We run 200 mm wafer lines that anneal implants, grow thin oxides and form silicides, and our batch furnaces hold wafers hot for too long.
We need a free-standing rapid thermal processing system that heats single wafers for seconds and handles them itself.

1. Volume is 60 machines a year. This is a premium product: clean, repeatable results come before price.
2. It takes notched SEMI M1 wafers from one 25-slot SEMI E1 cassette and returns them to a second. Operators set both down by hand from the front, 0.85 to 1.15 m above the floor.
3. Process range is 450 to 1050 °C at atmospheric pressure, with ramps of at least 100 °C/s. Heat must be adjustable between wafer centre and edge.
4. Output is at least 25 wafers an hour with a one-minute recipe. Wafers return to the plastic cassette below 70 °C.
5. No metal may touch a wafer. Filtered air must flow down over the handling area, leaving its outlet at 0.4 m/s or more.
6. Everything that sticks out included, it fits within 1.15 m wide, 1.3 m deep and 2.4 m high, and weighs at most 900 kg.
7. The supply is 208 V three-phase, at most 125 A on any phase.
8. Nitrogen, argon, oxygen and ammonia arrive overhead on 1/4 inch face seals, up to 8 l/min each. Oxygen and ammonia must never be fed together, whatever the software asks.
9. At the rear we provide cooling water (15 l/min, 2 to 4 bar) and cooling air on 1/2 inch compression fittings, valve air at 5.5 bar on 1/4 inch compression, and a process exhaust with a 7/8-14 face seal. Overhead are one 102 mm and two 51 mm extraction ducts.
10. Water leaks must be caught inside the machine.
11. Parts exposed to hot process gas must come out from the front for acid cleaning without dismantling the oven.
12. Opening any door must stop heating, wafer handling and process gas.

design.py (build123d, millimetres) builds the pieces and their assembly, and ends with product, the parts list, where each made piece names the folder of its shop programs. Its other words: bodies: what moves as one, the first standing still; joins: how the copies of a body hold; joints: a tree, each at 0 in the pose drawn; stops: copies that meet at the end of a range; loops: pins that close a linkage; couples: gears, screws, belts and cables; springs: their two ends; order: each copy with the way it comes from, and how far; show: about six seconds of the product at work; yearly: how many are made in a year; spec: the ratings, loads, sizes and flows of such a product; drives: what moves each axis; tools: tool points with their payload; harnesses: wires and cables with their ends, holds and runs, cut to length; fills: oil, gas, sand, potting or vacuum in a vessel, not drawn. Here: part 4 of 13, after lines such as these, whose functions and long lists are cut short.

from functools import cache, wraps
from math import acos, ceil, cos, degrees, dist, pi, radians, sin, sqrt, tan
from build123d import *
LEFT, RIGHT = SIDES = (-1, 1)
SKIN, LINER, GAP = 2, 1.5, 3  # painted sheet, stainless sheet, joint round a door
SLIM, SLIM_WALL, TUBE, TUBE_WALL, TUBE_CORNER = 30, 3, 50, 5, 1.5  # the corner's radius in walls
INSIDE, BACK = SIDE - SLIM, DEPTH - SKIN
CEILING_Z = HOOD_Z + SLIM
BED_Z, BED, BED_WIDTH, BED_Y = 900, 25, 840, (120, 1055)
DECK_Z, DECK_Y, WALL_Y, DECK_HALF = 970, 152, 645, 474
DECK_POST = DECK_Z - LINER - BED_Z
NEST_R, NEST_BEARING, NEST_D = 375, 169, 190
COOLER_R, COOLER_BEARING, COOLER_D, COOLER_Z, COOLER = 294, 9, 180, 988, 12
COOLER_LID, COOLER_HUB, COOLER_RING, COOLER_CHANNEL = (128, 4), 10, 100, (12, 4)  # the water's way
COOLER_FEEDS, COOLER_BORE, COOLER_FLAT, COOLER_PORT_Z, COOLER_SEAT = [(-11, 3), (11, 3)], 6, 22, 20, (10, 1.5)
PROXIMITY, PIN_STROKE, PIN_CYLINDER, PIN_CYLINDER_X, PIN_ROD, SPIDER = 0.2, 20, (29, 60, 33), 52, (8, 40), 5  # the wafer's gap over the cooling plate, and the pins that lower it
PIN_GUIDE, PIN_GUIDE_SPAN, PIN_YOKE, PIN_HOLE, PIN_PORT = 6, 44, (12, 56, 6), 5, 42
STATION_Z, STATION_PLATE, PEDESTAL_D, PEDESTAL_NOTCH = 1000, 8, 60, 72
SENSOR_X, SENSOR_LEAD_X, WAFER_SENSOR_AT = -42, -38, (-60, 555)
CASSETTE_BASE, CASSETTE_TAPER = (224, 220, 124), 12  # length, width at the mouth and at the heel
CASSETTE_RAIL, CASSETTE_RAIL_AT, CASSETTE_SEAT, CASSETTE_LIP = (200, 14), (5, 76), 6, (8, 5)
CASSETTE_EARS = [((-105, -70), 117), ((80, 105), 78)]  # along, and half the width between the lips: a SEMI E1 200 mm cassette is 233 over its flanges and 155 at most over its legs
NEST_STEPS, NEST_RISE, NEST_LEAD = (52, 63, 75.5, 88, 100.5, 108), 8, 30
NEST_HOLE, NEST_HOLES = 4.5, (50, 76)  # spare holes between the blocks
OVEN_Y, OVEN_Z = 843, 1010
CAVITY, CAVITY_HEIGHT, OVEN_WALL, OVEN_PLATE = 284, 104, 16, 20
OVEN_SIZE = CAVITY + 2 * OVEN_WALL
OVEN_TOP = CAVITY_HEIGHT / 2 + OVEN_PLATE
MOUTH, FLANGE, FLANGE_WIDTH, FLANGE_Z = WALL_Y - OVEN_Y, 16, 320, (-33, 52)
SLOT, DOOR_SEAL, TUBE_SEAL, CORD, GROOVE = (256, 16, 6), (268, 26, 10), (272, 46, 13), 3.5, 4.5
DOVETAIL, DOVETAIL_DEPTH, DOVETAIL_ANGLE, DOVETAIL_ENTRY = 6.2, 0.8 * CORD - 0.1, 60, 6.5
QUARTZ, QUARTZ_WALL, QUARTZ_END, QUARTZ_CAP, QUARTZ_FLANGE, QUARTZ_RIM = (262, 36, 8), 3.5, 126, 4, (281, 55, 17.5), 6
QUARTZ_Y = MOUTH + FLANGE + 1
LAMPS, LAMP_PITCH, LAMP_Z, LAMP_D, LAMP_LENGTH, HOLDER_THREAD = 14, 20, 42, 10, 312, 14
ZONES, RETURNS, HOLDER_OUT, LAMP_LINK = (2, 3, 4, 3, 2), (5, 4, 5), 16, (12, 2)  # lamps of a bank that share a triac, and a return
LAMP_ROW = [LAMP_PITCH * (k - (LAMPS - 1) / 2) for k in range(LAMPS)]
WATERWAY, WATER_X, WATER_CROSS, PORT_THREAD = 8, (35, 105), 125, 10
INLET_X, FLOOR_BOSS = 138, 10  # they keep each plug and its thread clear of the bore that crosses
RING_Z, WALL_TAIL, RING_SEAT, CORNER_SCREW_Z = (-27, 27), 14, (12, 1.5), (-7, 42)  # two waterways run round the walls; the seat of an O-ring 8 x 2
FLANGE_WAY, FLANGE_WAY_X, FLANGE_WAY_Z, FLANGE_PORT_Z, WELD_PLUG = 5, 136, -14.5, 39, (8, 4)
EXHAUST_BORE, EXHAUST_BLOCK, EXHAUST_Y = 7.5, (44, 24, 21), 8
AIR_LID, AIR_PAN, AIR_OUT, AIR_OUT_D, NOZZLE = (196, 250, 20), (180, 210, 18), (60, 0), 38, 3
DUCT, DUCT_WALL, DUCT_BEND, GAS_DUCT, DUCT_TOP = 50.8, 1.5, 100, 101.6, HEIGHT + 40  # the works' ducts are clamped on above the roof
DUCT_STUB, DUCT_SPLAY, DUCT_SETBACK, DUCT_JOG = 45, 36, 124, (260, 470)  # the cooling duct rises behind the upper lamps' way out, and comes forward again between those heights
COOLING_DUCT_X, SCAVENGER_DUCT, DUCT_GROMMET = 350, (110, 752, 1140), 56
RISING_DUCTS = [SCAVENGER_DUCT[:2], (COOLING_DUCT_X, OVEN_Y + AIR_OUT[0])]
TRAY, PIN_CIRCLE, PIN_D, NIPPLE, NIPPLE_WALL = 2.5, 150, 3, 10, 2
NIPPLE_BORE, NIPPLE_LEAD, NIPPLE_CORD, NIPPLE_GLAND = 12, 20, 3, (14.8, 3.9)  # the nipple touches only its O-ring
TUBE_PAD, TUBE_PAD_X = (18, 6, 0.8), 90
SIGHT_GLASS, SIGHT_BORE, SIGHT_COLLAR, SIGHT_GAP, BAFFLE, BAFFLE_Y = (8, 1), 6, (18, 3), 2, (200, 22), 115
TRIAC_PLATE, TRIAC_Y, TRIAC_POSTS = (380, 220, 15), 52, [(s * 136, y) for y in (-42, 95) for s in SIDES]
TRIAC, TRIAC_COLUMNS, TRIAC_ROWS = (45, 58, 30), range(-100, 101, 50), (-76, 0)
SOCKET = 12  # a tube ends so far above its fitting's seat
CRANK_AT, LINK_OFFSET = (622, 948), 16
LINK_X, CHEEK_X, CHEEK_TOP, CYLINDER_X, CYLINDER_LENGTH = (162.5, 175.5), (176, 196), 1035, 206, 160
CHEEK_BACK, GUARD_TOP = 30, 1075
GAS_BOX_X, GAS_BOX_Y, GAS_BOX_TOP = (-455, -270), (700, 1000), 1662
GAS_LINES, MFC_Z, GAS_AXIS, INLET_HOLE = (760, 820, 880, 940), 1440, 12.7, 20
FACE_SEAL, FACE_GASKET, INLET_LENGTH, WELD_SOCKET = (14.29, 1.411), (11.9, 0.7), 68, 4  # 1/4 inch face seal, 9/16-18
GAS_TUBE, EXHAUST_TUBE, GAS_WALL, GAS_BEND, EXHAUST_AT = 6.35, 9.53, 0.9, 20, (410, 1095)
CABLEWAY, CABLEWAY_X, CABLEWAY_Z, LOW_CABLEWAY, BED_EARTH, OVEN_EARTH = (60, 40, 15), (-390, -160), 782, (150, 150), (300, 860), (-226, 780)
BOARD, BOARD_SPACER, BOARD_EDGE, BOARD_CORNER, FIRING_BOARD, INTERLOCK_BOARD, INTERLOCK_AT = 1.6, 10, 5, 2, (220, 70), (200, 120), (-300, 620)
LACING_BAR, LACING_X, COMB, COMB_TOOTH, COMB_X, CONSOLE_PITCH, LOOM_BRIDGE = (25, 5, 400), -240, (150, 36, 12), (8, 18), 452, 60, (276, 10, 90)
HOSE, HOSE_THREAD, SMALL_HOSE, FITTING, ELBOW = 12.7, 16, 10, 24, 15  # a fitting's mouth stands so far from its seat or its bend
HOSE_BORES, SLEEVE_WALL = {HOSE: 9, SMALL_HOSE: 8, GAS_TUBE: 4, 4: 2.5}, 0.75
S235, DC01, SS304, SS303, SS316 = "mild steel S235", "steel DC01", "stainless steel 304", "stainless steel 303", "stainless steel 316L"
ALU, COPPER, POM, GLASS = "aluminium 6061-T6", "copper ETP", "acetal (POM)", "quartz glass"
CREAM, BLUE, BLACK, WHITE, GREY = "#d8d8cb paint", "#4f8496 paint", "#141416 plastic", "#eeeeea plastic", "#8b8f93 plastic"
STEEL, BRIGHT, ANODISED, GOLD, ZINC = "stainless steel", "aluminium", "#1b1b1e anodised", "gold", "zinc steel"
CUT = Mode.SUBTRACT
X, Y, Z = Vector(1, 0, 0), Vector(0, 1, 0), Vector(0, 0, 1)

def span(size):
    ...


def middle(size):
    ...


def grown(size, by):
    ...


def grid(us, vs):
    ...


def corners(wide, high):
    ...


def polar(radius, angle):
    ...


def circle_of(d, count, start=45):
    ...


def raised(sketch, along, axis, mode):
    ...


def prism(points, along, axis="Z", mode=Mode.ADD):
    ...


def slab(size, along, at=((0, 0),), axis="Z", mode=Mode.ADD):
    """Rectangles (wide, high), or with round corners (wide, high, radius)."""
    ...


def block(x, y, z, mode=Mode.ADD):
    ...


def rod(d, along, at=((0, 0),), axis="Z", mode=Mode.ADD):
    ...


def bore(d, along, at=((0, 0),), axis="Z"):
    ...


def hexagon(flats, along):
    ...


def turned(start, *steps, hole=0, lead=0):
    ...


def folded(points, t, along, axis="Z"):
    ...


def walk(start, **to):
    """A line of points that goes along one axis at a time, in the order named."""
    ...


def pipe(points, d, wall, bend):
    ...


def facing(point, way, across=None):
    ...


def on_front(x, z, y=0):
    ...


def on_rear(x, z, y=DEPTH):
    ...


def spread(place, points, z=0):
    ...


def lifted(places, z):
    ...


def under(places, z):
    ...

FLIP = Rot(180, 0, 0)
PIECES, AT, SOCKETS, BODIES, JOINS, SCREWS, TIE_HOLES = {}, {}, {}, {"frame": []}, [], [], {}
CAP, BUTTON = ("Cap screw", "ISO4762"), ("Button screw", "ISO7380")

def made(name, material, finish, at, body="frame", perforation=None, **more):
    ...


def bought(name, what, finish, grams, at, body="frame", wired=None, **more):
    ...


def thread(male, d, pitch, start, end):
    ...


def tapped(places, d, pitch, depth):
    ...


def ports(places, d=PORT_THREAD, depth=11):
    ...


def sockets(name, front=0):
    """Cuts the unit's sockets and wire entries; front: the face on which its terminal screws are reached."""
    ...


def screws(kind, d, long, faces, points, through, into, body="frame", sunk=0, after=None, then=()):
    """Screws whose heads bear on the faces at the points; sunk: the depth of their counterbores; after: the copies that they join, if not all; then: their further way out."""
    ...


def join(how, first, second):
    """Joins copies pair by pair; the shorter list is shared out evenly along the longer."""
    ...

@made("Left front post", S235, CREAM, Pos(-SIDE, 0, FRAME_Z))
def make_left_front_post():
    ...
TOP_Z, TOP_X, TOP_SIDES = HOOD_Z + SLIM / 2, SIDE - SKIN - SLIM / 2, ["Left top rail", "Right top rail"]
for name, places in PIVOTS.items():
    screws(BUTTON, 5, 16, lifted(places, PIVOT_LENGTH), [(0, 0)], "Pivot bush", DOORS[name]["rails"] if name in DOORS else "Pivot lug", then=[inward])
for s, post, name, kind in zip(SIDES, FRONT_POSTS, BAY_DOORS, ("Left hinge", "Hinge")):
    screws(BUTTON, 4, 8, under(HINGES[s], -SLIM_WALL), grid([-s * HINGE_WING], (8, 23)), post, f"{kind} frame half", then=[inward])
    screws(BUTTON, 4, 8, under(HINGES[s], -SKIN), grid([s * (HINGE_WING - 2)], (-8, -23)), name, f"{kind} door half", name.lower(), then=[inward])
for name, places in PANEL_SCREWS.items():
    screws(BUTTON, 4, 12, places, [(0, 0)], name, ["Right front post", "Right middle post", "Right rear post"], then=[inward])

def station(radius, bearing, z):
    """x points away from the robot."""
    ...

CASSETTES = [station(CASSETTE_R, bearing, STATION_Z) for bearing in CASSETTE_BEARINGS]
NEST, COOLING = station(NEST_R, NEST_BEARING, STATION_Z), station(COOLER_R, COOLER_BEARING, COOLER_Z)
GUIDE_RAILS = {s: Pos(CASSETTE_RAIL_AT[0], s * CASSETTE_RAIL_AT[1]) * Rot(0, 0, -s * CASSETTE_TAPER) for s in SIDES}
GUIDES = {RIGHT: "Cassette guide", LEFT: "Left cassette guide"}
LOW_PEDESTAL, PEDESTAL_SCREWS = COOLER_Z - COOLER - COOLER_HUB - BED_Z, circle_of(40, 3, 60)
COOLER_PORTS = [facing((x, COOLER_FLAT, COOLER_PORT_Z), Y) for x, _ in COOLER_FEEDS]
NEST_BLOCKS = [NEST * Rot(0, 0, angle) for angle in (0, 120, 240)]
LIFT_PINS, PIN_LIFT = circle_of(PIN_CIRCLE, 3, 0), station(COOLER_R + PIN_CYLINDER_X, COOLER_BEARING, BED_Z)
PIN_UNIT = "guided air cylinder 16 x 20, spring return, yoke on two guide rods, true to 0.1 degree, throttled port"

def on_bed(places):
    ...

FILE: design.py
@made("Low pedestal", ALU, ANODISED, on_bed([COOLING]), threads=tapped(COOLER_PORTS, PORT_THREAD, 1, 9))
def make_low_pedestal():
    with BuildPart() as p:
        rod(PEDESTAL_D, (0, LOW_PEDESTAL))  # brings the water up through the deck
        block(PEDESTAL_D, (COOLER_FLAT, PEDESTAL_D), (0, LOW_PEDESTAL), CUT)
        bore(COOLER_BORE, (COOLER_PORT_Z - 4, LOW_PEDESTAL), COOLER_FEEDS)
        bore(COOLER_SEAT[0], (LOW_PEDESTAL - COOLER_SEAT[1], LOW_PEDESTAL), COOLER_FEEDS)
        ports(COOLER_PORTS)
        ports(COOLER_PORTS, 4.5, COOLER_FLAT - COOLER_FEEDS[0][1])
    return p.part


@bought("Cooler seal", "ORING 6x2", None, 0, spread(AT["Low pedestal"][0], COOLER_FEEDS, LOW_PEDESTAL - COOLER_SEAT[1] / 2), material="rubber EPDM")
def make_cooler_seal():
    with BuildPart() as p:
        Torus(4, 1)
    return p.part


@made("Cassette base", ALU, ANODISED, CASSETTES)
def make_cassette_base():
    with BuildPart() as p:
        long, mouth, heel = CASSETTE_BASE
        half = [(-60, 45, 12), (-long / 2, 62, 5), (-long / 2, mouth / 2, 5), (long / 2, heel / 2, 4), (long / 2, 38, 4), (38, 38, 12)]
        prism(half + [(u, -v, r) for u, v, r in half[::-1]], (-STATION_PLATE, 0))
        bore(5, (-STATION_PLATE, 0), [(SENSOR_LEAD_X, 0)])
    return p.part


def cassette_guide():
    """The cassette stands on the flat tops of two guides, between the sloping lips of their ears. Its top slot then lies 5 under the end of the lift."""
    wide, high = CASSETTE_LIP
    with BuildSketch() as rail, Locations(GUIDE_RAILS[RIGHT]):
        RectangleRounded(*CASSETTE_RAIL, 2)
    raised(rail.sketch, (0, CASSETTE_SEAT), "Z", Mode.ADD)
    for along, lip in CASSETTE_EARS:
        root, top = CASSETTE_RAIL_AT[1] - (middle(along) - CASSETTE_RAIL_AT[0]) * tan(radians(CASSETTE_TAPER)), CASSETTE_SEAT + high
        prism([(root, 0), (lip + wide, 0), (lip + wide, top), (lip + high * tan(radians(NEST_LEAD)), top), (lip, CASSETTE_SEAT), (root, CASSETTE_SEAT)], along, "X")


@made("Cassette guide", POM, BLACK, CASSETTES)
def make_cassette_guide():
    with BuildPart() as p:
        cassette_guide()
    return p.part


@made("Left cassette guide", POM, BLACK, CASSETTES)
def make_left_cassette_guide():
    with BuildPart() as p:
        cassette_guide()
        mirror(about=Plane.XZ, mode=Mode.REPLACE)
    return p.part


@made("H-bar locator", POM, BLACK, [place * Pos(24, 0, 0) for place in CASSETTES])
def make_h_bar_locator():
    with BuildPart() as p:
        slab((26, 90, 2), (0, CASSETTE_SEAT + 6))
        block(7, 90, (CASSETTE_SEAT - 1, CASSETTE_SEAT + 6), CUT)  # takes the cassette's H-bar, SEMI E1
    return p.part


@bought("Cassette sensor", "flat reflective sensor 24 V, 26 x 14 x 5", BLACK, 8, [place * Pos(SENSOR_X, 0, 0) for place in CASSETTES], wired={"lead": ("lead", Pos(SENSOR_LEAD_X - SENSOR_X, 0) * FLIP)}, material="PBT-GF30")
def make_cassette_sensor():
    with BuildPart() as p:
        slab((14, 26, 1), (0, 5))
    return p.part


@bought("Wafer sensor", "reflective sensor 24 V, range 200, 26 x 14 x 8", BLACK, 12, Pos(*WAFER_SENSOR_AT, BED_Z), wired={"lead": ("lead", facing((-7, 0, 5), -X))}, material="PBT-GF30")
def make_wafer_sensor():
    with BuildPart() as p:
        slab((14, 26, 1), (0, 8))  # looks up past the blade at each wafer on its way into and out of the oven
    return p.part


@made("Nest plate", ALU, "#8e9092 anodised", NEST)
def make_nest_plate():
    with BuildPart() as p:
        rod(NEST_D, (-STATION_PLATE, 0))
        bore(NEST_HOLE, (-STATION_PLATE, 0), [at for radius in NEST_HOLES for at in circle_of(2 * radius, 3, 60)])
    return p.part


@made("Nest block", "PTFE", WHITE, NEST_BLOCKS)
def make_nest_block():
    with BuildPart() as p:
        stairs = [(r, NEST_RISE * (k + 1)) for k, (near, far) in enumerate(zip(NEST_STEPS, NEST_STEPS[1:])) for r in (near + NEST_RISE * tan(radians(NEST_LEAD)) * bool(k), far)]  # a step for each size of wafer, which slides down its riser to the centre
        prism([(NEST_STEPS[0], 0), *stairs, (NEST_STEPS[-1], 0)], 15, "Y")
    return p.part


@made("Cooling plate", ALU, ANODISED, COOLING)
def make_cooling_plate():
    with BuildPart() as p:
        seat, (feed_x, feed_y), radius = COOLER_LID[1] - COOLER, COOLER_FEEDS[1], COOLER_RING / 2
        rod(COOLER_D, (-COOLER, 0))
        chamfer(p.edges().sort_by(Axis.Z)[-1], 1)
        bore(PIN_HOLE, (-COOLER, 0), LIFT_PINS)
        bore(COOLER_LID[0] + 0.1, (-COOLER, seat))
        turn_y = sqrt(radius ** 2 - feed_x ** 2)
        with BuildSketch(Plane.XY.offset(seat)):  # the water runs out, once round and back
            with BuildLine(mode=Mode.PRIVATE) as ring:
                ThreePointArc((feed_x, turn_y), (0, -radius), (-feed_x, turn_y))
            SlotArc(ring.wire(), COOLER_CHANNEL[0])
            with Locations(*grid(span(2 * feed_x), [middle((feed_y, turn_y))])):
                Rectangle(COOLER_CHANNEL[0], turn_y - feed_y)
            with Locations(*COOLER_FEEDS):
                Circle(COOLER_CHANNEL[0] / 2)
        extrude(amount=COOLER_CHANNEL[1], mode=CUT)
    return p.part


@made("Cooling plate lid", ALU, ANODISED, lifted(COOLING, -COOLER))
def make_cooling_plate_lid():
    with BuildPart() as p:
        turned(-COOLER_HUB, (PEDESTAL_D, 0), COOLER_LID)
        bore(COOLER_BORE, (-COOLER_HUB, COOLER_LID[1]), COOLER_FEEDS)
    return p.part


@bought("Pin cylinder", PIN_UNIT, BRIGHT, 150, PIN_LIFT, wired={"hose": ("fitting", facing((0, PIN_PORT, 10), Y))}, material=ALU)
def make_pin_cylinder():
    with BuildPart() as p:
        *plan, high = PIN_CYLINDER
        slab((*plan, 2), (0, high))
        rod(9, (0, PIN_PORT), [(0, 10)], "Y")
        bore(PIN_ROD[0] + 0.1, (3, high))
        bore(PIN_GUIDE + 0.04, (2, high), grid([0], span(PIN_GUIDE_SPAN)))
    return p.part


@bought("Pin cylinder rod", PIN_UNIT, STEEL, 55, PIN_LIFT, "lift pins", material=SS304)
def make_pin_cylinder_rod():
    with BuildPart() as p:
        d, top = PIN_ROD
        rod(d, (3, top))
        rod(PIN_GUIDE, (3, top), grid([0], span(PIN_GUIDE_SPAN)))
        slab((*PIN_YOKE[:2], 2), (top - PIN_YOKE[2], top))
    return p.part


@made("Pin spider", "aluminium 5052-H32", BRIGHT, station(COOLER_R, COOLER_BEARING, BED_Z + PIN_ROD[1]), "lift pins")
def make_pin_spider():
    with BuildPart() as p:
        (tip, _), (heel, side), _ = LIFT_PINS  # a fork round the pedestal
        half = [(tip + 8, 10, 5), (20, side + 8, 20), (heel - 8, side + 8, 5), (heel - 8, side - 8, 5), (10, side - 8, 15), (38, 20, 15)]
        prism(half + [(u, -v, r) for u, v, r in half[::-1]], (0, SPIDER))
        bore(PIN_D + 0.1, (0, SPIDER), LIFT_PINS)
    return p.part


@made("Lift pin", GLASS, "clear", spread(AT["Pin spider"][0], LIFT_PINS), "lift pins")
def make_lift_pin():
    with BuildPart() as p:
        rod(PIN_D, (0, COOLER_Z + PROXIMITY - BED_Z - PIN_ROD[1]))
    return p.part


join("braze", "Cooling plate lid", "Cooling plate")  # on foil in a vacuum furnace; leak tested at 6 bar
join("glue", "Lift pin", "Pin spider")  # cemented in place, centred in the plate's holes by sleeves, their tips against a gauge
screws(CAP, 3, 40, lifted(PIN_LIFT, PIN_CYLINDER[2]), [(-10, -10), (10, 10)], "Pin cylinder", "Bed", sunk=1)
screws(BUTTON, 4, 10, lifted(PIN_LIFT, PIN_ROD[1] + SPIDER), grid([0], span(24)), "Pin spider", "Pin cylinder rod", "lift pins")
screws(CAP, 5, 100, under(AT["Low pedestal"], -BED), circle_of(34, 3, -90), ["Bed", "Low pedestal"], "Cooling plate lid", then=[Vector(polar(-COOLER_R, COOLER_BEARING))])  # reached through the robot's hole in the bed
screws(CAP, 6, 110, [*CASSETTES, NEST], PEDESTAL_SCREWS, ["Cassette base", "Nest plate", "Pedestal"], "Bed", sunk=6)
for s, name in GUIDES.items():
    screws(CAP, 3, 8, lifted([place * GUIDE_RAILS[s] for place in CASSETTES], CASSETTE_SEAT), grid(span(140), [0]), name, "Cassette base", sunk=3.2)
screws(CAP, 3, 8, lifted(AT["H-bar locator"], CASSETTE_SEAT + 6), [(-8.25, -34), (8.25, 34)], "H-bar locator", "Cassette base", sunk=9)
screws(BUTTON, 3, 12, lifted(AT["Cassette sensor"], 5), grid([0], span(18)), "Cassette sensor", "Cassette base")
screws(CAP, 3, 16, lifted(AT["Wafer sensor"], 8), grid([0], span(18)), "Wafer sensor", "Bed")
screws(CAP, 4, 16, under(NEST_BLOCKS, -STATION_PLATE), grid((72, 88), [0]), "Nest plate", "Nest block")


# ======== Oven
OVEN = Pos(0, OVEN_Y, OVEN_Z)
HALF, OUTER, MID_WALL, WALL_TOP, NOSE = CAVITY / 2, OVEN_SIZE / 2, (CAVITY + OVEN_WALL) / 2, CAVITY_HEIGHT / 2, MOUTH + FLANGE
PLATES = [OVEN * Pos(0, 0, s * (OVEN_TOP - OVEN_PLATE / 2)) for s in (1, -1)]
WATER_PORTS = [facing((s * WATER_X[1], OUTER, 0), Y) for s in SIDES]
ROOF_MOUTH = facing((WATER_X[1], -OUTER, 0), -Y)  # this bore of the roof is drilled from the front, and ends over the back wall
DRILL_MOUTHS = [*(facing((s * WATER_X[0], OUTER, 0), Y) for s in SIDES), *(facing((s * OUTER, WATER_CROSS, 0), X * s) for s in SIDES), facing((OUTER, -WATER_CROSS, 0), X)]
BOSS_MOUTH = DRILL_MOUTHS[3] * Pos(0, 0, FLOOR_BOSS)
ROOF_INLET, FLOOR_OUTLET, COOLER_TAP = facing((-INLET_X, OUTER, 0), Y), WATER_PORTS[0], DRILL_MOUTHS[-1]
PLUGGED = [WATER_PORTS[0], ROOF_MOUTH, *DRILL_MOUTHS], [WATER_PORTS[1], *DRILL_MOUTHS[:3], BOSS_MOUTH]  # in the roof, in the floor
WATERWAYS = [*((mouth, WATERWAY, OUTER + WATER_CROSS + 6) for mouth in WATER_PORTS + DRILL_MOUTHS[:2]),
             *((mouth, WATERWAY + 0.5, OUTER + past + 6) for mouth, past in zip(DRILL_MOUTHS[2:], (-WATER_X[0], -WATER_X[0], WATER_X[1])))]
TRIACS = OVEN * Pos(0, TRIAC_Y, OVEN_TOP + DECK_POST + TRIAC_PLATE[2])
TRIAC_PORTS = [facing((-TRIAC_PLATE[0] / 2, y, -TRIAC_PLATE[2] / 2), -X) for y in TRIAC_ROWS]  # every hose joint lies outboard of the lamp links, or below them
TRIAC_TAP, TRIAC_PLUG = facing((TRIAC_PLATE[0] / 2, TRIAC_ROWS[0], -TRIAC_PLATE[2] / 2), X), facing((120, -TRIAC_PLATE[1] / 2, -TRIAC_PLATE[2] / 2), -Y)
TRIAC_WAYS = [(TRIAC_PORTS[0], WATERWAY, TRIAC_PLATE[0]), (TRIAC_PORTS[1], WATERWAY, TRIAC_PLATE[0] / 2 + TRIAC_PLUG.position.X + 6), (TRIAC_PLUG, WATERWAY + 0.5, TRIAC_PLATE[1] / 2 + 6)]

# From the roof the water drops into the back wall, runs round the left, front and right walls, and drops into the floor. A part of it passes the flange.
ROOF_DROP, FLOOR_DROP = facing((WATER_X[1], MID_WALL, WALL_TOP), Z), facing((MID_WALL, WATER_CROSS, -WALL_TOP), -Z)
DROPS = [(plate.inverse() * OVEN * drop * FLIP, WATERWAY - 0.5, OVEN_PLATE / 2) for plate, drop in zip(PLATES, (ROOF_DROP, FLOOR_DROP))]
ROOF_WAYS = [WATERWAYS[0], (ROOF_MOUTH, WATERWAY, OUTER + MID_WALL + 4), *WATERWAYS[2:], (ROOF_INLET, WATERWAY, OUTER - WATER_CROSS + 6)]
FLOOR_WAYS = [(BOSS_MOUTH, d, depth + FLOOR_BOSS) if mouth is DRILL_MOUTHS[3] else (mouth, d, depth) for mouth, d, depth in WATERWAYS]

BACK_ENDS, *FRONT_ENDS = ([facing((s * HALF, y, z), X * s) for z in RING_Z] for s, y in ((LEFT, MID_WALL), (LEFT, -MID_WALL), (RIGHT, -MID_WALL)))
SIDE_MOUTHS = {s: [facing((s * MID_WALL, y, z), Y) for z in RING_Z] for s, y in ((LEFT, OUTER + WALL_TAIL), (RIGHT, OUTER))}
SIDE_WAYS = {s: [*((mouth, WATERWAY + 0.5, mouth.position.Y + MID_WALL + 4) for mouth in SIDE_MOUTHS[s]), *((mouth, WATERWAY - 1, OVEN_WALL / 2) for mouth in under(joints, 0))]
             for s, joints in ((LEFT, BACK_ENDS + FRONT_ENDS[0]), (RIGHT, FRONT_ENDS[1]))}
BACK_WAYS, FRONT_WAYS = [(mouth, WATERWAY + 0.5, HALF + WATER_X[1] + 6) for mouth in BACK_ENDS], [(mouth, WATERWAY, CAVITY) for mouth in FRONT_ENDS[0]]
DROP_DEPTH = WALL_TOP - RING_Z[0] + 1
FLANGE_PORTS = [facing((s * FLANGE_WAY_X, FLANGE, FLANGE_PORT_Z), Y) for s in SIDES]
FLANGE_FEED = Vector(0, NOSE + MID_WALL, FLANGE_PORT_Z - RING_Z[1])
FEED_WAYS = [(facing((x, NOSE, FLANGE_PORT_Z), FLANGE_FEED) * Pos(0, 0, 2), FLANGE_WAY, round(FLANGE_FEED.length + 2)) for x in span(2 * FLANGE_WAY_X)]
FLANGE_WAYS = [*((facing((x, FLANGE / 2, FLANGE_Z[1]), Z), FLANGE_WAY + 1, FLANGE_Z[1] - FLANGE_WAY_Z + 4) for x in span(2 * FLANGE_WAY_X)),
               (facing((0, FLANGE / 2, FLANGE_Z[1]), Z), EXHAUST_BORE, FLANGE_Z[1]), (facing((FLANGE_WIDTH / 2, FLANGE / 2, FLANGE_WAY_Z), X), FLANGE_WAY, FLANGE_WIDTH / 2 + FLANGE_WAY_X + 4)]
EXHAUST_PORT = facing((0, 0, FLANGE_PORT_Z - WALL_TOP), -Y)
WALL_EARTH, ROOF_EARTH, TRIAC_EARTH = facing((-OUTER, OVEN_EARTH[1] - OVEN_Y, 0), -X), Pos(-118, 27, OVEN_PLATE / 2), Pos(-118, 80, -TRIAC_PLATE[2]) * FLIP
CONNECTOR, CONNECTOR_PORT = OVEN * Pos(0, OUTER, 0), facing((24, 18, 0), X)
SWITCH_PORT, FEEDTHROUGH_PORT, NIPPLE_MOUTH = facing((14, 18, 18), Z), facing((-24, 18, 0), -X), facing((0, HALF, 0), -Y)
THERMOSTAT = facing((-60, OUTER, 15), Y)
LID_PORT, LID_SWITCH, PAN_PORT = facing((50, -95, AIR_LID[2]), Z), facing((-50, 75, AIR_LID[2]), Z), facing((AIR_PAN[0] / 2, -82, AIR_PAN[2] / 2), X)
MANIFOLD, MANIFOLD_PORT = facing((GAS_BOX_X[1] - SKIN, middle(GAS_BOX_Y), MFC_Z - 146), -X), facing((-110, 0, 0), -Z)
MANIFOLD_PLUG, MANIFOLD_BORE, RELIEF_PORT = facing((-125, 0, GAS_AXIS), -X), (6, 222), facing((0, -22, GAS_AXIS), -Y)


STRAIGHT, ELBOWED = {"hose": ("fitting", Pos(0, 0, FITTING))}, {"hose": ("fitting", facing((FITTING, 0, ELBOW), X))}


def tube_socket(tube, along, at=((0, 0),), axis="Z"):
    """A plastic tube is clamped on a support sleeve."""
    bore(tube, along, at, axis)
    if tube > GAS_TUBE:
        rod(HOSE_BORES[tube], along, at, axis)


def passage(tube):
    return HOSE_BORES[tube] - 2 * SLEEVE_WALL if tube > GAS_TUBE else tube - 2


def fitting(thread_d, tube):
    turned(-8, (thread_d, 0), (thread_d + 3, FITTING))
    hexagon(thread_d + 4, (0, 6))
    tube_socket(tube, (SOCKET, FITTING))
    bore(passage(tube), (-8, FITTING))


def elbow(thread_d, tube):
    turned(-8, (thread_d, 0), (tube + 4, ELBOW + tube / 2 + 3))
    hexagon(thread_d + 5, (0, 6))
    rod(tube + 3, (0, FITTING), [(0, ELBOW)], "X")
    tube_socket(tube, (SOCKET, FITTING), [(0, ELBOW)], "X")
    bore(tube - 2.5, (-8, ELBOW + tube / 2))
    bore(passage(tube), (0, FITTING), [(0, ELBOW)], "X")


def swivelled(place, toward):
    return facing(place.position, Plane(place).z_dir, toward)


def waterways(ways):
    for mouth, d, depth in ways:
        ports([mouth], d, depth)


def cooled_plate(ways):
    """Water runs forward through the two bores of one side and back through those of the other."""
    block(OVEN_SIZE, OVEN_SIZE, OVEN_PLATE)
    waterways(ways)
    ports([mouth for mouth, _, _ in ways])


def on_lamp_wall(way, along):
    """The upper bank lies between the side walls, the lower between front and back."""
    return facing(way * OUTER + (Vector(0, along, LAMP_Z) if way.X else Vector(along, 0, -LAMP_Z)), way)


def lamp_seats(way):
    return [on_lamp_wall(way, along) for along in LAMP_ROW]


def lamp_threads(way):
    return tapped(lamp_seats(way), HOLDER_THREAD, 1, 9)


def lamp_holes(way):
    ports(lamp_seats(way), LAMP_D + 2, OVEN_WALL)
    ports(lamp_seats(way), HOLDER_THREAD)


def port_threads(*places):
    return tapped(places, PORT_THREAD, 1, 9)


def earth_thread(place):
    return tapped([place], 8, 1.25, 7)


def side_wall(s):
    block((s * HALF, s * OUTER), (-OUTER, SIDE_MOUTHS[s][0].position.Y), CAVITY_HEIGHT)
    lamp_holes(X * s)
    waterways(SIDE_WAYS[s])
    ports(SIDE_MOUTHS[s])


def seal_groove(size, along):
    with BuildSketch() as groove:
        RectangleRounded(*grown(size, GROOVE / 2))
        RectangleRounded(*grown(size, -GROOVE / 2), mode=CUT)
    raised(groove.sketch, along, "Y", CUT)


def seal_ring(size, wall=0):
    with BuildSketch() as path:
        RectangleRounded(*size)
    with BuildSketch(Plane.YZ) as cord, Locations((size[1] / 2, 0)):
        Circle(CORD / 2)
        if wall:
            Circle(CORD / 2 - wall, mode=CUT)
    sweep(cord.sketch, path.wire())


@made("Oven roof", ALU, GOLD, PLATES[0], threads=port_threads(*PLUGGED[0], ROOF_INLET) + tapped(spread(Pos(), TRIAC_POSTS, OVEN_PLATE / 2), 6, 1, 9) + earth_thread(ROOF_EARTH))
def make_oven_roof():
    with BuildPart() as p:
        cooled_plate(ROOF_WAYS)
        waterways(DROPS[:1])
        bore(NOZZLE, OVEN_PLATE, grid((-70, 0, 70), range(-100, 101, LAMP_PITCH)))  # air nozzles between the lamps
        bore(6, (-1, OVEN_PLATE / 2), TRIAC_POSTS)
        ports([ROOF_EARTH], 8, 9)
    return p.part


@made("Oven floor", ALU, GOLD, PLATES[1], threads=port_threads(*PLUGGED[1], FLOOR_OUTLET, COOLER_TAP) + tapped(under(Pos(), -OVEN_PLATE / 2), 20, 1, 11))
def make_oven_floor():
    with BuildPart() as p:
        boss = [(OUTER - 1, 31), (OUTER, 31), (OUTER, 24, 9), (OUTER + FLOOR_BOSS, 12, 3)]
        prism([(x, WATER_CROSS + s * y, *radius) for s in SIDES for x, y, *radius in boss[::-s]], OVEN_PLATE)
        cooled_plate(FLOOR_WAYS)
        waterways(DROPS[1:])
        bore(NOZZLE, OVEN_PLATE, grid((-60, -20, 20, 60), range(-70, 71, LAMP_PITCH)))  # air nozzles between the lamps
        bore(SIGHT_GLASS[0] + 0.2, OVEN_PLATE)  # the pyrometer's sight tube
        bore(20, (-OVEN_PLATE / 2, SIGHT_COLLAR[1]))
    return p.part


@made("Oven left wall", ALU, GOLD, OVEN, threads=lamp_threads(-X) + port_threads(*SIDE_MOUTHS[LEFT]) + earth_thread(WALL_EARTH))
def make_oven_left_wall():
    with BuildPart() as p:
        side_wall(LEFT)
        ports([WALL_EARTH], 8, 9)
    return p.part


@made("Oven right wall", ALU, GOLD, OVEN, threads=lamp_threads(X) + port_threads(*SIDE_MOUTHS[RIGHT]))
def make_oven_right_wall():
    with BuildPart() as p:
        side_wall(RIGHT)
        ports([FLOOR_DROP], WATERWAY, DROP_DEPTH)
        ports([FLOOR_DROP], *RING_SEAT)
        bore(AIR_OUT_D, (HALF, OUTER), [AIR_OUT], "X")
    return p.part


@made("Oven back wall", ALU, GOLD, OVEN, threads=lamp_threads(Y) + tapped([THERMOSTAT], 4, 0.7, 8))
def make_oven_back_wall():
    with BuildPart() as p:
        block(CAVITY, (HALF, OUTER), CAVITY_HEIGHT)
        lamp_holes(Y)
        with Locations(NIPPLE_MOUTH):
            CounterSinkHole(NIPPLE_BORE / 2, NIPPLE_LEAD / 2, OVEN_WALL, 90)
        ports([THERMOSTAT], 4, 9)
        waterways([*BACK_WAYS, (ROOF_DROP, WATERWAY, DROP_DEPTH)])
        ports([*BACK_ENDS, ROOF_DROP], *RING_SEAT)
    return p.part


@made("Oven front wall", ALU, GOLD, OVEN, threads=lamp_threads(-Y))
def make_oven_front_wall():
    with BuildPart() as p:
        face, seat = MOUTH + FLANGE, QUARTZ_Y + QUARTZ_RIM + 1
        block(CAVITY, (-OUTER, -HALF), CAVITY_HEIGHT)
        block(OVEN_SIZE, (face, -OUTER), FLANGE_Z)
        lamp_holes(-Y)
        slab(grown(QUARTZ, 1), (face, -HALF), axis="Y", mode=CUT)
        slab(grown(QUARTZ_FLANGE, 1), (face, seat), axis="Y", mode=CUT)
        seal_groove(TUBE_SEAL, (seat, seat + 0.8 * CORD - 1))
        slab((EXHAUST_BLOCK[0] + 20, 2 * EXHAUST_BLOCK[2], 9), (face, -OUTER), [(0, WALL_TOP)], "Y", CUT)
        waterways(FRONT_WAYS + FEED_WAYS)
        ports(sum(FRONT_ENDS, []), *RING_SEAT)
    return p.part


@made("Oven flange", SS316, STEEL, OVEN * Pos(0, MOUTH, 0))
def make_oven_flange():
    with BuildPart() as p:
        block(FLANGE_WIDTH, (0, FLANGE), FLANGE_Z)
        slab(SLOT, (0, FLANGE), axis="Y", mode=CUT)
        with BuildSketch(Plane.XZ, mode=Mode.PRIVATE) as path:
            RectangleRounded(*DOOR_SEAL)
        with BuildSketch(Plane.YZ), Locations((DOVETAIL_DEPTH / 2, DOOR_SEAL[1] / 2)):
            Trapezoid(DOVETAIL, DOVETAIL_DEPTH, DOVETAIL_ANGLE, rotation=90)  # a dovetail keeps the door's ring in
        sweep(path=path.sketch.wire(), mode=CUT)
        bore(DOVETAIL_ENTRY, (0, DOVETAIL_DEPTH), [(DOOR_SEAL[0] / 2, 0)], "Y")  # the cutter's way in
        seal_groove(TUBE_SEAL, (FLANGE + 1 - 0.8 * CORD, FLANGE))
        waterways(FLANGE_WAYS)  # water and exhaust cross its back on O-rings, so that it comes off with its eight screws alone
        ports([mouth for mouth, _, _ in FLANGE_WAYS], WELD_PLUG[0] + 0.1, WELD_PLUG[1])
        ports(FLANGE_PORTS, FLANGE_WAY, FLANGE / 2 + 1)
        ports(FLANGE_PORTS, *RING_SEAT)
        bore(EXHAUST_BORE - 0.5, (FLANGE / 2 - 1, FLANGE), [(0, FLANGE_PORT_Z)], "Y")
    return p.part

@made("Weld plug", SS316, STEEL, lifted([*(AT["Oven flange"][0] * mouth for mouth, _, _ in FLANGE_WAYS), MANIFOLD * MANIFOLD_PLUG], -WELD_PLUG[1]))
def make_weld_plug():
    with BuildPart() as p:
        turned(0, WELD_PLUG)
    return p.part


@made("Exhaust block", SS316, STEEL, OVEN * Pos(0, NOSE, WALL_TOP))
def make_exhaust_block():
    with BuildPart() as p:
        wide, deep, high = EXHAUST_BLOCK  # its back bears on the front wall, so the flange's screws squeeze its ring
        block(wide, (0, deep), (-high, 0))
        ports([EXHAUST_PORT], EXHAUST_BORE - 0.5, EXHAUST_Y + 1)
        ports([EXHAUST_PORT], *RING_SEAT)
        bore(EXHAUST_BORE, (5 - high, 0), [(0, EXHAUST_Y)])
        bore(9.6, (-WELD_SOCKET, 0), [(0, EXHAUST_Y)])
    return p.part


@bought("Exhaust seal", "ORING 8x2", None, 0, lifted(AT["Exhaust block"][0] * EXHAUST_PORT, -RING_SEAT[1] / 2), material="rubber FFKM")
def make_exhaust_seal():
    with BuildPart() as p:
        Torus(5, 1)
    return p.part


@bought("Water seal", "ORING 8x2", None, 0, lifted([*(OVEN * place for place in (FLOOR_DROP, *sum(FRONT_ENDS, []), *BACK_ENDS, ROOF_DROP)), *(AT["Oven flange"][0] * port for port in FLANGE_PORTS)], -RING_SEAT[1] / 2), material="rubber EPDM")
def make_water_seal():
    with BuildPart() as p:
        Torus(5, 1)
    return p.part


@bought("Door seal", "hollow O-ring 178 x 3.5, wall 0.6, white FFKM", "white rubber", 6, OVEN * on_front(0, 0, MOUTH + 0.3 * CORD - 0.1), material="rubber FFKM")
def make_door_seal():
    with BuildPart() as p:
        seal_ring(DOOR_SEAL, 0.6)  # seats under some 85 N; the door presses with 145
    return p.part


@bought("Tube seal", "O-ring 192 x 3.5, white FFKM", "white rubber", 11, [OVEN * on_front(0, 0, y) for y in (QUARTZ_Y - 0.4 * CORD, QUARTZ_Y + QUARTZ_RIM + 0.4 * CORD)], material="rubber FFKM")
def make_tube_seal():
    with BuildPart() as p:
        seal_ring(TUBE_SEAL)
    return p.part


@made("Quartz tube", GLASS, "clear", OVEN)
def make_quartz_tube():
    with BuildPart() as p:
        for size, mode in ((QUARTZ, Mode.ADD), (grown(QUARTZ, -QUARTZ_WALL), CUT)):
            slab(size, (QUARTZ_Y + QUARTZ_RIM, QUARTZ_END), axis="Y", mode=mode)
        bore(SIGHT_GLASS[0], (-QUARTZ[1] / 2, 0))
    return p.part


@made("Quartz window", GLASS, "clear", lifted(OVEN, -QUARTZ[1] / 2))
def make_quartz_window():
    with BuildPart() as p:
        turned(0, SIGHT_GLASS)  # thin, so that the pyrometer sees the wafer and not the tube
    return p.part


@made("Quartz flange", GLASS, "clear", OVEN * on_rear(0, 0, QUARTZ_Y))
def make_quartz_flange():
    with BuildPart() as p:
        slab(QUARTZ_FLANGE, (0, QUARTZ_RIM))
        slab(grown(QUARTZ, -QUARTZ_WALL), (0, QUARTZ_RIM), mode=CUT)
    return p.part


@made("Quartz end", GLASS, "clear", OVEN * on_rear(0, 0, QUARTZ_END))
def make_quartz_end():
    with BuildPart() as p:
        slab(QUARTZ, (0, QUARTZ_CAP))
        bore(NIPPLE - 2 * NIPPLE_WALL, (0, QUARTZ_CAP))
    return p.part


@made("Quartz nipple", GLASS, "clear", OVEN * on_rear(0, 0, QUARTZ_END + QUARTZ_CAP))
def make_quartz_nipple():
    with BuildPart() as p:
        turned(0, (NIPPLE, 40), hole=NIPPLE - 2 * NIPPLE_WALL)
    return p.part


TRAY_Z = QUARTZ_WALL + TRAY - QUARTZ[1] / 2


@made("Wafer tray", GLASS, "clear", lifted(OVEN, TRAY_Z))
def make_wafer_tray():
    with BuildPart() as p:
        slab((244, 250, 15), (-TRAY, 0))
        bore(PIN_CIRCLE - 24, (-TRAY, 0))
    return p.part


@made("Gas baffle", GLASS, "clear", OVEN * on_rear(0, TRAY_Z + BAFFLE[1] / 2, BAFFLE_Y))
def make_gas_baffle():
    with BuildPart() as p:
        slab(BAFFLE, (0, TRAY))  # spreads the nipple's jet over the wafer's width
        bore(4, (0, TRAY), [(s * x, 0) for x in range(20, 81, 15) for s in SIDES])
    return p.part


@made("Wafer pin", GLASS, "clear", spread(OVEN, circle_of(PIN_CIRCLE, 3, 90), TRAY_Z))
def make_wafer_pin():
    with BuildPart() as p:
        rod(PIN_D, (0, -TRAY_Z))
    return p.part


@bought("Lamp", "tungsten-halogen lamp 208 V 1500 W, 10 x 312, R7s", "#f3e2b8 plastic", 28, [OVEN * facing((0, y, LAMP_Z), X) for y in LAMP_ROW] + [OVEN * facing((x, 0, -LAMP_Z), Y) for x in LAMP_ROW], material=GLASS)
def make_lamp():
    with BuildPart() as p:
        rod(LAMP_D, LAMP_LENGTH)
    return p.part


def lamp_groups(counts):
    """The lamps' places along a wall, in groups of these sizes."""
    return [LAMP_ROW[sum(counts[:k]):sum(counts[:k + 1])] for k in range(len(counts))]


LAMP_WALLS = {"left": (-X, ZONES), "back": (Y, ZONES), "right": (X, RETURNS), "front": (-Y, RETURNS)}
HOLDERS = [OVEN * place for way, _ in LAMP_WALLS.values() for place in lamp_seats(way)]
LAMP_LINKS = {(wall, k): group for wall, (_, counts) in LAMP_WALLS.items() for k, group in enumerate(lamp_groups(counts))}
LINK_NAMES = {count: f"{word}-lamp link" for count, word in enumerate(("Two", "Three", "Four", "Five"), 2)}


def link_places(count):
    return lifted([OVEN * on_lamp_wall(LAMP_WALLS[wall][0], sum(group) / count) for (wall, _), group in LAMP_LINKS.items() if len(group) == count], HOLDER_OUT)


def lamp_link(count):
    slab((LAMP_PITCH * count - 8, LAMP_LINK[0], 3), (0, LAMP_LINK[1]))


@bought("Lamp holder", "vented ceramic R7s lamp holder with sprung contact and M5 terminal, M14 x 1, 250 V 10 A", "#ebe6d8 plastic", 12, HOLDERS, material="ceramic steatite", threads=[thread(True, HOLDER_THREAD, 1, 0, -8)])
def make_lamp_holder():
    with BuildPart() as p:
        turned(-8, (HOLDER_THREAD, 0), (16, HOLDER_OUT - 3), (10, HOLDER_OUT))
        bore(LAMP_D + 0.2, (-8, LAMP_LENGTH / 2 - OUTER))
        block(3, LAMP_D + 2, (-8, 4), CUT)  # cooling air bleeds out past the lamp's pinch seal
        block(3, (-8, 0), (1, 4), CUT)
    return p.part


@made("Two-lamp link", COPPER, "nickel", link_places(2))
def make_two_lamp_link():
    with BuildPart() as p:
        lamp_link(2)
    return p.part


@made("Three-lamp link", COPPER, "nickel", link_places(3))
def make_three_lamp_link():
    with BuildPart() as p:
        lamp_link(3)
    return p.part


@made("Four-lamp link", COPPER, "nickel", link_places(4))
def make_four_lamp_link():
    with BuildPart() as p:
        lamp_link(4)
    return p.part


@made("Five-lamp link", COPPER, "nickel", link_places(5))
def make_five_lamp_link():
    with BuildPart() as p:
        lamp_link(5)
    return p.part


@made("Lamp guard", SS304, STEEL, on_rear(0, 0, CRANK_AT[0] + CHEEK_BACK))
def make_lamp_guard():
    with BuildPart() as p:
        sill, jamb_x = OVEN_Z + FLANGE_Z[0] - 1, FLANGE_WIDTH / 2 + 1  # shuts the bay off from all lamp links, below and beside the flange
        half = [(CHEEK_X[0] - 1, BED_Z + 3), (CHEEK_X[0] - 1, BED_Z + 18), (CHEEK_X[1], BED_Z + 18), (CHEEK_X[1], GUARD_TOP), (jamb_x, GUARD_TOP), (jamb_x, sill)]
        prism(half + [(-x, z) for x, z in half[::-1]], (0, SKIN))
    return p.part


@made("Air lid", ALU, BRIGHT, lifted(OVEN, OVEN_TOP), threads=tapped([LID_PORT], HOSE_THREAD, 1.5, 10) + tapped([LID_SWITCH], PORT_THREAD, 1, 10))
def make_air_lid():
    with BuildPart() as p:
        slab((*AIR_LID[:2], 8), (0, AIR_LID[2]))
        slab((AIR_LID[0] - 36, AIR_LID[1] - 30, 10), (0, 10), mode=CUT)
        ports([LID_PORT], HOSE_THREAD)
        ports([LID_SWITCH])
    return p.part


@made("Air pan", ALU, BRIGHT, under(OVEN, -OVEN_TOP), threads=port_threads(PAN_PORT))
def make_air_pan():
    with BuildPart() as p:
        wide, long, high = AIR_PAN  # feeds the floor's nozzles
        slab((wide, long, 8), (0, high))
        slab((wide - 30, long - 16, 10), (0, high - 3), mode=CUT)
        rod(38, (0, high))
        bore(31, (0, high))  # the pyrometer
        ports([PAN_PORT])
        ports([PAN_PORT], WATERWAY, 20)
    return p.part


@bought("Air switch", "air pressure switch, closes at 10 mbar, 24 V 1 A, M10 x 1", BLACK, 40, AT["Air lid"][0] * LID_SWITCH, wired={"contacts": ("ferrule", facing((0, 13, 22), Y), 2, 6)}, material="PPS-GF40", threads=[thread(True, PORT_THREAD, 1, 0, -8)])
def make_air_switch():
    with BuildPart() as p:
        rod(PORT_THREAD, (-8, 0))
        hexagon(17, (0, 6))
        slab((26, 26, 4), (6, 30))
        bore(3, (-8, 4))
        sockets("Air switch")
    return p.part


@bought("Air fitting", "push-in swivel elbow M16 x 1.5 for 1/2 inch tube", "nickel", 45, AT["Air lid"][0] * LID_PORT, wired=ELBOWED, material="brass C360", threads=[thread(True, HOSE_THREAD, 1.5, 0, -8)])
def make_air_fitting():
    with BuildPart() as p:
        elbow(HOSE_THREAD, HOSE)
    return p.part


@made("Gas connector", SS316, STEEL, CONNECTOR)
def make_gas_connector():
    with BuildPart() as p:
        block(48, (0, 28), 36)
        bore(NIPPLE_BORE, (0, 22), axis="Y")
        bore(NIPPLE_GLAND[0], (0, NIPPLE_GLAND[1]), axis="Y")
        ports([CONNECTOR_PORT, FEEDTHROUGH_PORT], 6.4, WELD_SOCKET)
        ports([CONNECTOR_PORT, FEEDTHROUGH_PORT], 4.6, 24)
        ports([SWITCH_PORT], 4, 18)
    return p.part


@bought("Nipple seal", "ORING 10x3", None, 0, CONNECTOR * on_rear(0, 0, NIPPLE_GLAND[1] / 2), material="rubber FFKM")
def make_nipple_seal():
    with BuildPart() as p:
        Torus((NIPPLE + NIPPLE_CORD) / 2, NIPPLE_CORD / 2)
    return p.part


TUBE_PADS = [OVEN * facing((x, QUARTZ_Y + QUARTZ_RIM / 2, z), way, Y.cross(way)) for s in SIDES
             for x, z, way in ((s * TUBE_PAD_X, -QUARTZ_FLANGE[1] / 2 - 1, Z), (s * (QUARTZ_FLANGE[0] / 2 + 1), 0, X * -s))]


@bought("Tube pad", "polyimide pad 18 x 6 x 0.8, self-adhesive, 260 C", "#b5762a plastic", 0.12, TUBE_PADS, material="polyimide")
def make_tube_pad():
    with BuildPart() as p:
        slab(TUBE_PAD[:2], (0, TUBE_PAD[2]))  # carries and centres the quartz flange by its rim, outside the seals
    return p.part


@bought("Feedthrough", "type K thermocouple feedthrough, ceramic seal, 1/4 inch weld end", STEEL, 20, CONNECTOR * FEEDTHROUGH_PORT, wired={"lead": ("lead", facing((0, 9, 12), Y))}, material=SS316)
def make_feedthrough():
    with BuildPart() as p:
        turned(-WELD_SOCKET, (GAS_TUBE, 5), (12, 19))  # to calibrate the pyrometer, a thermocouple wafer's leads are led to it through the nipple
        rod(6, (0, 9), [(0, 12)], "Y")
    return p.part


@made("Sight tube", ALU, GOLD, PLATES[1])
def make_sight_tube():
    with BuildPart() as p:
        top = OVEN_TOP - OVEN_PLATE / 2 - QUARTZ[1] / 2 - SIGHT_GAP  # hides the sight line and the thin window from the lamps; the pyrometer's nose clamps it to the cooled floor
        turned(0, SIGHT_COLLAR, (SIGHT_GLASS[0], top), hole=SIGHT_BORE)
    return p.part


@bought("Pyrometer", "infrared pyrometer 400 to 1300 C at 4.5 to 4.6 um, with a second channel that takes off the glow of the quartz, 24 V, M20 x 1 nose", ANODISED, 420, under(OVEN, -OVEN_TOP), wired={"socket": ("M12 5", Pos(0, 0, 137))}, material=ALU, threads=[thread(True, 20, 1, 0, -10)])
def make_pyrometer():
    with BuildPart() as p:
        turned(-10, (20, 0), (30, 25), (45, 125), (14, 137))
    return p.part


@made("Oven leg", SS303, STEEL, spread(Pos(0, OVEN_Y, 0), corners(260, 120), BED_Z))
def make_oven_leg():
    with BuildPart() as p:
        rod(24, (0, OVEN_Z - OVEN_TOP - BED_Z))
    return p.part


@made("Triac plate", ALU, BRIGHT, TRIACS, threads=port_threads(*TRIAC_PORTS, TRIAC_TAP, TRIAC_PLUG) + earth_thread(TRIAC_EARTH))
def make_triac_plate():
    with BuildPart() as p:
        block(*TRIAC_PLATE[:2], (-TRIAC_PLATE[2], 0))
        waterways(TRIAC_WAYS)
        ports([*TRIAC_PORTS, TRIAC_TAP, TRIAC_PLUG])
        ports([TRIAC_EARTH], 8, 9)
    return p.part


@bought("Triac module", "opto-isolated triac module 280 V 50 A with fuse 32 A, random firing by 24 V 10 mA", BLACK, 120, [TRIACS * Pos(x, y) * Rot(0, 0, 180 * row) for row, y in enumerate(TRIAC_ROWS) for x in TRIAC_COLUMNS],
        wired={"power": ("ferrule", Pos(0, 10, TRIAC[2]), 2, 12), "gate": ("JST XH 2", Pos(0, -12, TRIAC[2]))}, material="PBT-GF30")
def make_triac_module():
    with BuildPart() as p:
        block(*TRIAC[:2], (0, TRIAC[2]))
        slab((11, 22, 5), (3, TRIAC[2]), grid([0], span(TRIAC[1])), mode=CUT)
        sockets("Triac module")
    return p.part


@made("Loom bridge", SS304, STEEL, TRIACS * Pos(0, middle(TRIAC_ROWS)))
def make_loom_bridge():
    with BuildPart() as p:
        leg, foot, top = LOOM_BRIDGE[0] / 2, LOOM_BRIDGE[0] / 2 + 22, LOOM_BRIDGE[2] - SKIN  # carries the lamp loom over the triacs
        folded([(-foot, 0), (-leg, 0), (-leg, top), (leg, top), (leg, 0), (foot, 0)], SKIN, LOOM_BRIDGE[1], "Y")
    return p.part


@made("Firing board", "FR4", "green", TRIACS * Pos(0, 68, BOARD_SPACER))
def make_firing_board():
    with BuildPart() as p:
        slab((*FIRING_BOARD, BOARD_CORNER), (0, BOARD))
    return p.part


@bought("Port plug", "hexagon socket sealing plug M10 x 1", STEEL, 4, [*(plate * place for plate, places in zip(PLATES, PLUGGED) for place in places), *(OVEN * mouth for s in SIDES for mouth in SIDE_MOUTHS[s]), TRIACS * TRIAC_PLUG],
        material=SS316, threads=[thread(True, PORT_THREAD, 1, 0, -8)])
def make_port_plug():
    with BuildPart() as p:
        rod(PORT_THREAD, (-8, 0))
        prism(circle_of(5.8, 6), (-4, 0), mode=CUT)
    return p.part


@bought("Wall thermostat", "disc thermostat, opens at 80 C, M4 stud", "#26262a plastic", 8, OVEN * THERMOSTAT, wired={"lead": ("lead", facing((0, 8, 9), Y))}, material="bakelite", threads=[thread(True, 4, 0.7, 0, -6)])
def make_wall_thermostat():
    with BuildPart() as p:
        turned(-6, (4, 0), (16, 14))
        hexagon(17, (0, 4))
    return p.part


EXHAUST_END = BACK - 20
EXHAUST_START = Pos(0, OVEN_Y + NOSE + EXHAUST_Y, EXHAUST_AT[1])
EXHAUST_WAY = walk((0, 0, OVEN_Z + WALL_TOP - WELD_SOCKET - EXHAUST_AT[1]), z=0, x=EXHAUST_AT[0], y=EXHAUST_END - EXHAUST_START.position.Y)
DUCT_RISER = DUCT_STUB + DUCT_SETBACK / tan(radians(DUCT_SPLAY)), DUCT_SETBACK, 0
COOLING_WAY = [(0, 0, 0), (DUCT_STUB, 0, 0), *walk(DUCT_RISER, z=DUCT_JOG[0]), *walk((COOLING_DUCT_X - OUTER, 0, DUCT_JOG[1]), z=DUCT_TOP - OVEN_Z)]
SCAVENGER_WAY = walk((0, 0, 0), y=SCAVENGER_DUCT[1] - WALL_Y - LINER, z=DUCT_TOP - SCAVENGER_DUCT[2])


@made("Exhaust pipe", SS316, STEEL, EXHAUST_START)
def make_exhaust_pipe():
    with BuildPart() as p:
        pipe(EXHAUST_WAY, EXHAUST_TUBE, GAS_WALL, GAS_BEND)
    return p.part


@bought("Exhaust outlet", "male face seal connector 7/8-14, weld end 3/8 inch", STEEL, 90, on_rear(*EXHAUST_AT, EXHAUST_END), material=SS316, threads=[thread(True, 22.23, 1.814, 20, 43)])
def make_exhaust_outlet():
    with BuildPart() as p:
        turned(0, (EXHAUST_TUBE, 8), (22.23, 43), (19.4, 47.6))  # 1/2 inch face seal body, 7/8-14
        hexagon(27, (8, BACK - EXHAUST_END))
        with Locations((0, 0, 47.3)):
            Torus(14.5 / 2, 0.7)
        bore(7.7, (0, 48))
        bore(10.2, (28, 48))
    return p.part


@bought("Exhaust nut", "bulkhead nut 7/8-14", STEEL, 12, on_rear(*EXHAUST_AT), material=SS316, threads=[thread(False, 22.23, 1.814, 0, 6)])
def make_exhaust_nut():
    with BuildPart() as p:
        hexagon(27, (0, 6))
        bore(22.23, (0, 6))
    return p.part


@made("Duct flange", SS304, STEEL, [OVEN * facing((OUTER, *AIR_OUT), X), on_rear(*SCAVENGER_DUCT[::2], WALL_Y + LINER)])
def make_duct_flange():
    with BuildPart() as p:
        slab((84, 62, 6), (0, 4))
        bore(DUCT + 0.2, (0, 4))
    return p.part


@made("Cooling duct", SS304, STEEL, OVEN * Pos(OUTER, *AIR_OUT))
def make_cooling_duct():
    with BuildPart() as p:
        pipe(COOLING_WAY, DUCT, DUCT_WALL, DUCT_BEND)
    return p.part


@made("Scavenger duct", SS304, STEEL, Pos(SCAVENGER_DUCT[0], WALL_Y + LINER, SCAVENGER_DUCT[2]))
def make_scavenger_duct():
    with BuildPart() as p:
        pipe(SCAVENGER_WAY, DUCT, DUCT_WALL, DUCT_BEND)
    return p.part


STAY_Y, STAY_Z, STAY_X = BACK - SLIM, CEILING_Z - SKIN, (SCAVENGER_DUCT[0] - 45, COOLING_DUCT_X + 45)


def grommet(hole, inside):
    turned(-SKIN - 1.5, (hole + 1.6, -SKIN), (hole, 0), (hole + 6, 1.5), hole=inside)


@made("Duct stay", "galvanised steel DX51D", ZINC, Pos(0, 0, STAY_Z))
def make_duct_stay():
    with BuildPart() as p:
        (near, front), (_, middle_y) = ((x + 45, y - 45) for x, y in RISING_DUCTS)
        folded([(STAY_Y, -26), (STAY_Y, 0), (front, 0)], SKIN, STAY_X, "X")
        prism([(near, front), (STAY_X[1], front), (STAY_X[1], middle_y)], (-SKIN, 0), mode=CUT)
        bore(DUCT_GROMMET, (-SKIN, 0), RISING_DUCTS)
    return p.part


@bought("Duct grommet", "grommet for a 2 inch tube and a 56 hole in 2 sheet", "black rubber", 6, spread(Pos(), RISING_DUCTS, STAY_Z), material="rubber EPDM")
def make_duct_grommet():
    with BuildPart() as p:
        grommet(DUCT_GROMMET, DUCT)
    return p.part


join("weld", ["Quartz flange", "Quartz end", "Quartz window"], "Quartz tube")  # fused in the flame
join("weld", "Quartz nipple", "Quartz end")
join("weld", ["Wafer pin", "Gas baffle"], "Wafer tray")
join("rests", "Wafer tray", "Quartz tube")
join("weld", "Exhaust pipe", ["Exhaust block", "Exhaust outlet"])  # TIG
join("weld", "Weld plug", ["Oven flange"] * len(FLANGE_WAYS) + ["Gas manifold-1"])  # TIG, ground flush
join("weld", ["Cooling duct", "Scavenger duct"], "Duct flange")  # TIG
join("snap", "Duct grommet", "Duct stay")
screws(BUTTON, 4, 8, on_front(middle(STAY_X), TOP_Z - 2, STAY_Y - SKIN), grid((-135, 0, 135), [0]), "Duct stay", "Rear top rail", then=[Z * -40, Y * 600])
screws(CAP, 5, 30, under(OVEN, -OVEN_TOP), grid(span(CAVITY + OVEN_WALL), (-100, 0, 100)), "Oven floor", ["Oven left wall", "Oven right wall"])
screws(CAP, 5, 30, lifted(OVEN, OVEN_TOP), grid((-125, -70, 0, 70, 125), span(CAVITY + OVEN_WALL)), "Oven roof", ["Oven front wall", "Oven back wall"])
screws(CAP, 5, 25, [OVEN * facing((s * OUTER, 0, 0), X * s) for s in SIDES], grid(span(2 * MID_WALL), CORNER_SCREW_Z), ["Oven left wall", "Oven right wall"], ["Oven front wall", "Oven back wall"])
screws(CAP, 4, 25, AT["Exhaust block"], grid(span(30), [17]), "Exhaust block", "Oven front wall", sunk=2.5)
screws(CAP, 4, 25, lifted(AT["Air pan"], AIR_PAN[2]), corners(AIR_PAN[0] - 15, 120), "Air pan", "Oven floor")
screws(CAP, 4, 20, OVEN * on_front(0, 0, MOUTH), grid(span(CAVITY + OVEN_WALL), (-22, -7, 8, 40)), "Oven flange", "Oven front wall", sunk=4.5)
screws(CAP, 4, 25, lifted(OVEN, OVEN_TOP + AIR_LID[2]), grid(span(AIR_LID[0] - 18), (-100, 0, 100)), "Air lid", "Oven roof", sunk=4.5)
join("glue", "Tube pad", "Oven front wall")
screws(CAP, 4, 35, CONNECTOR * on_rear(0, 0, 28), grid([0], span(24)), "Gas connector", "Oven back wall")
screws(CAP, 8, 75, under(AT["Oven leg"], -BED), [(0, 0)], ["Bed", "Oven leg"], "Oven floor")
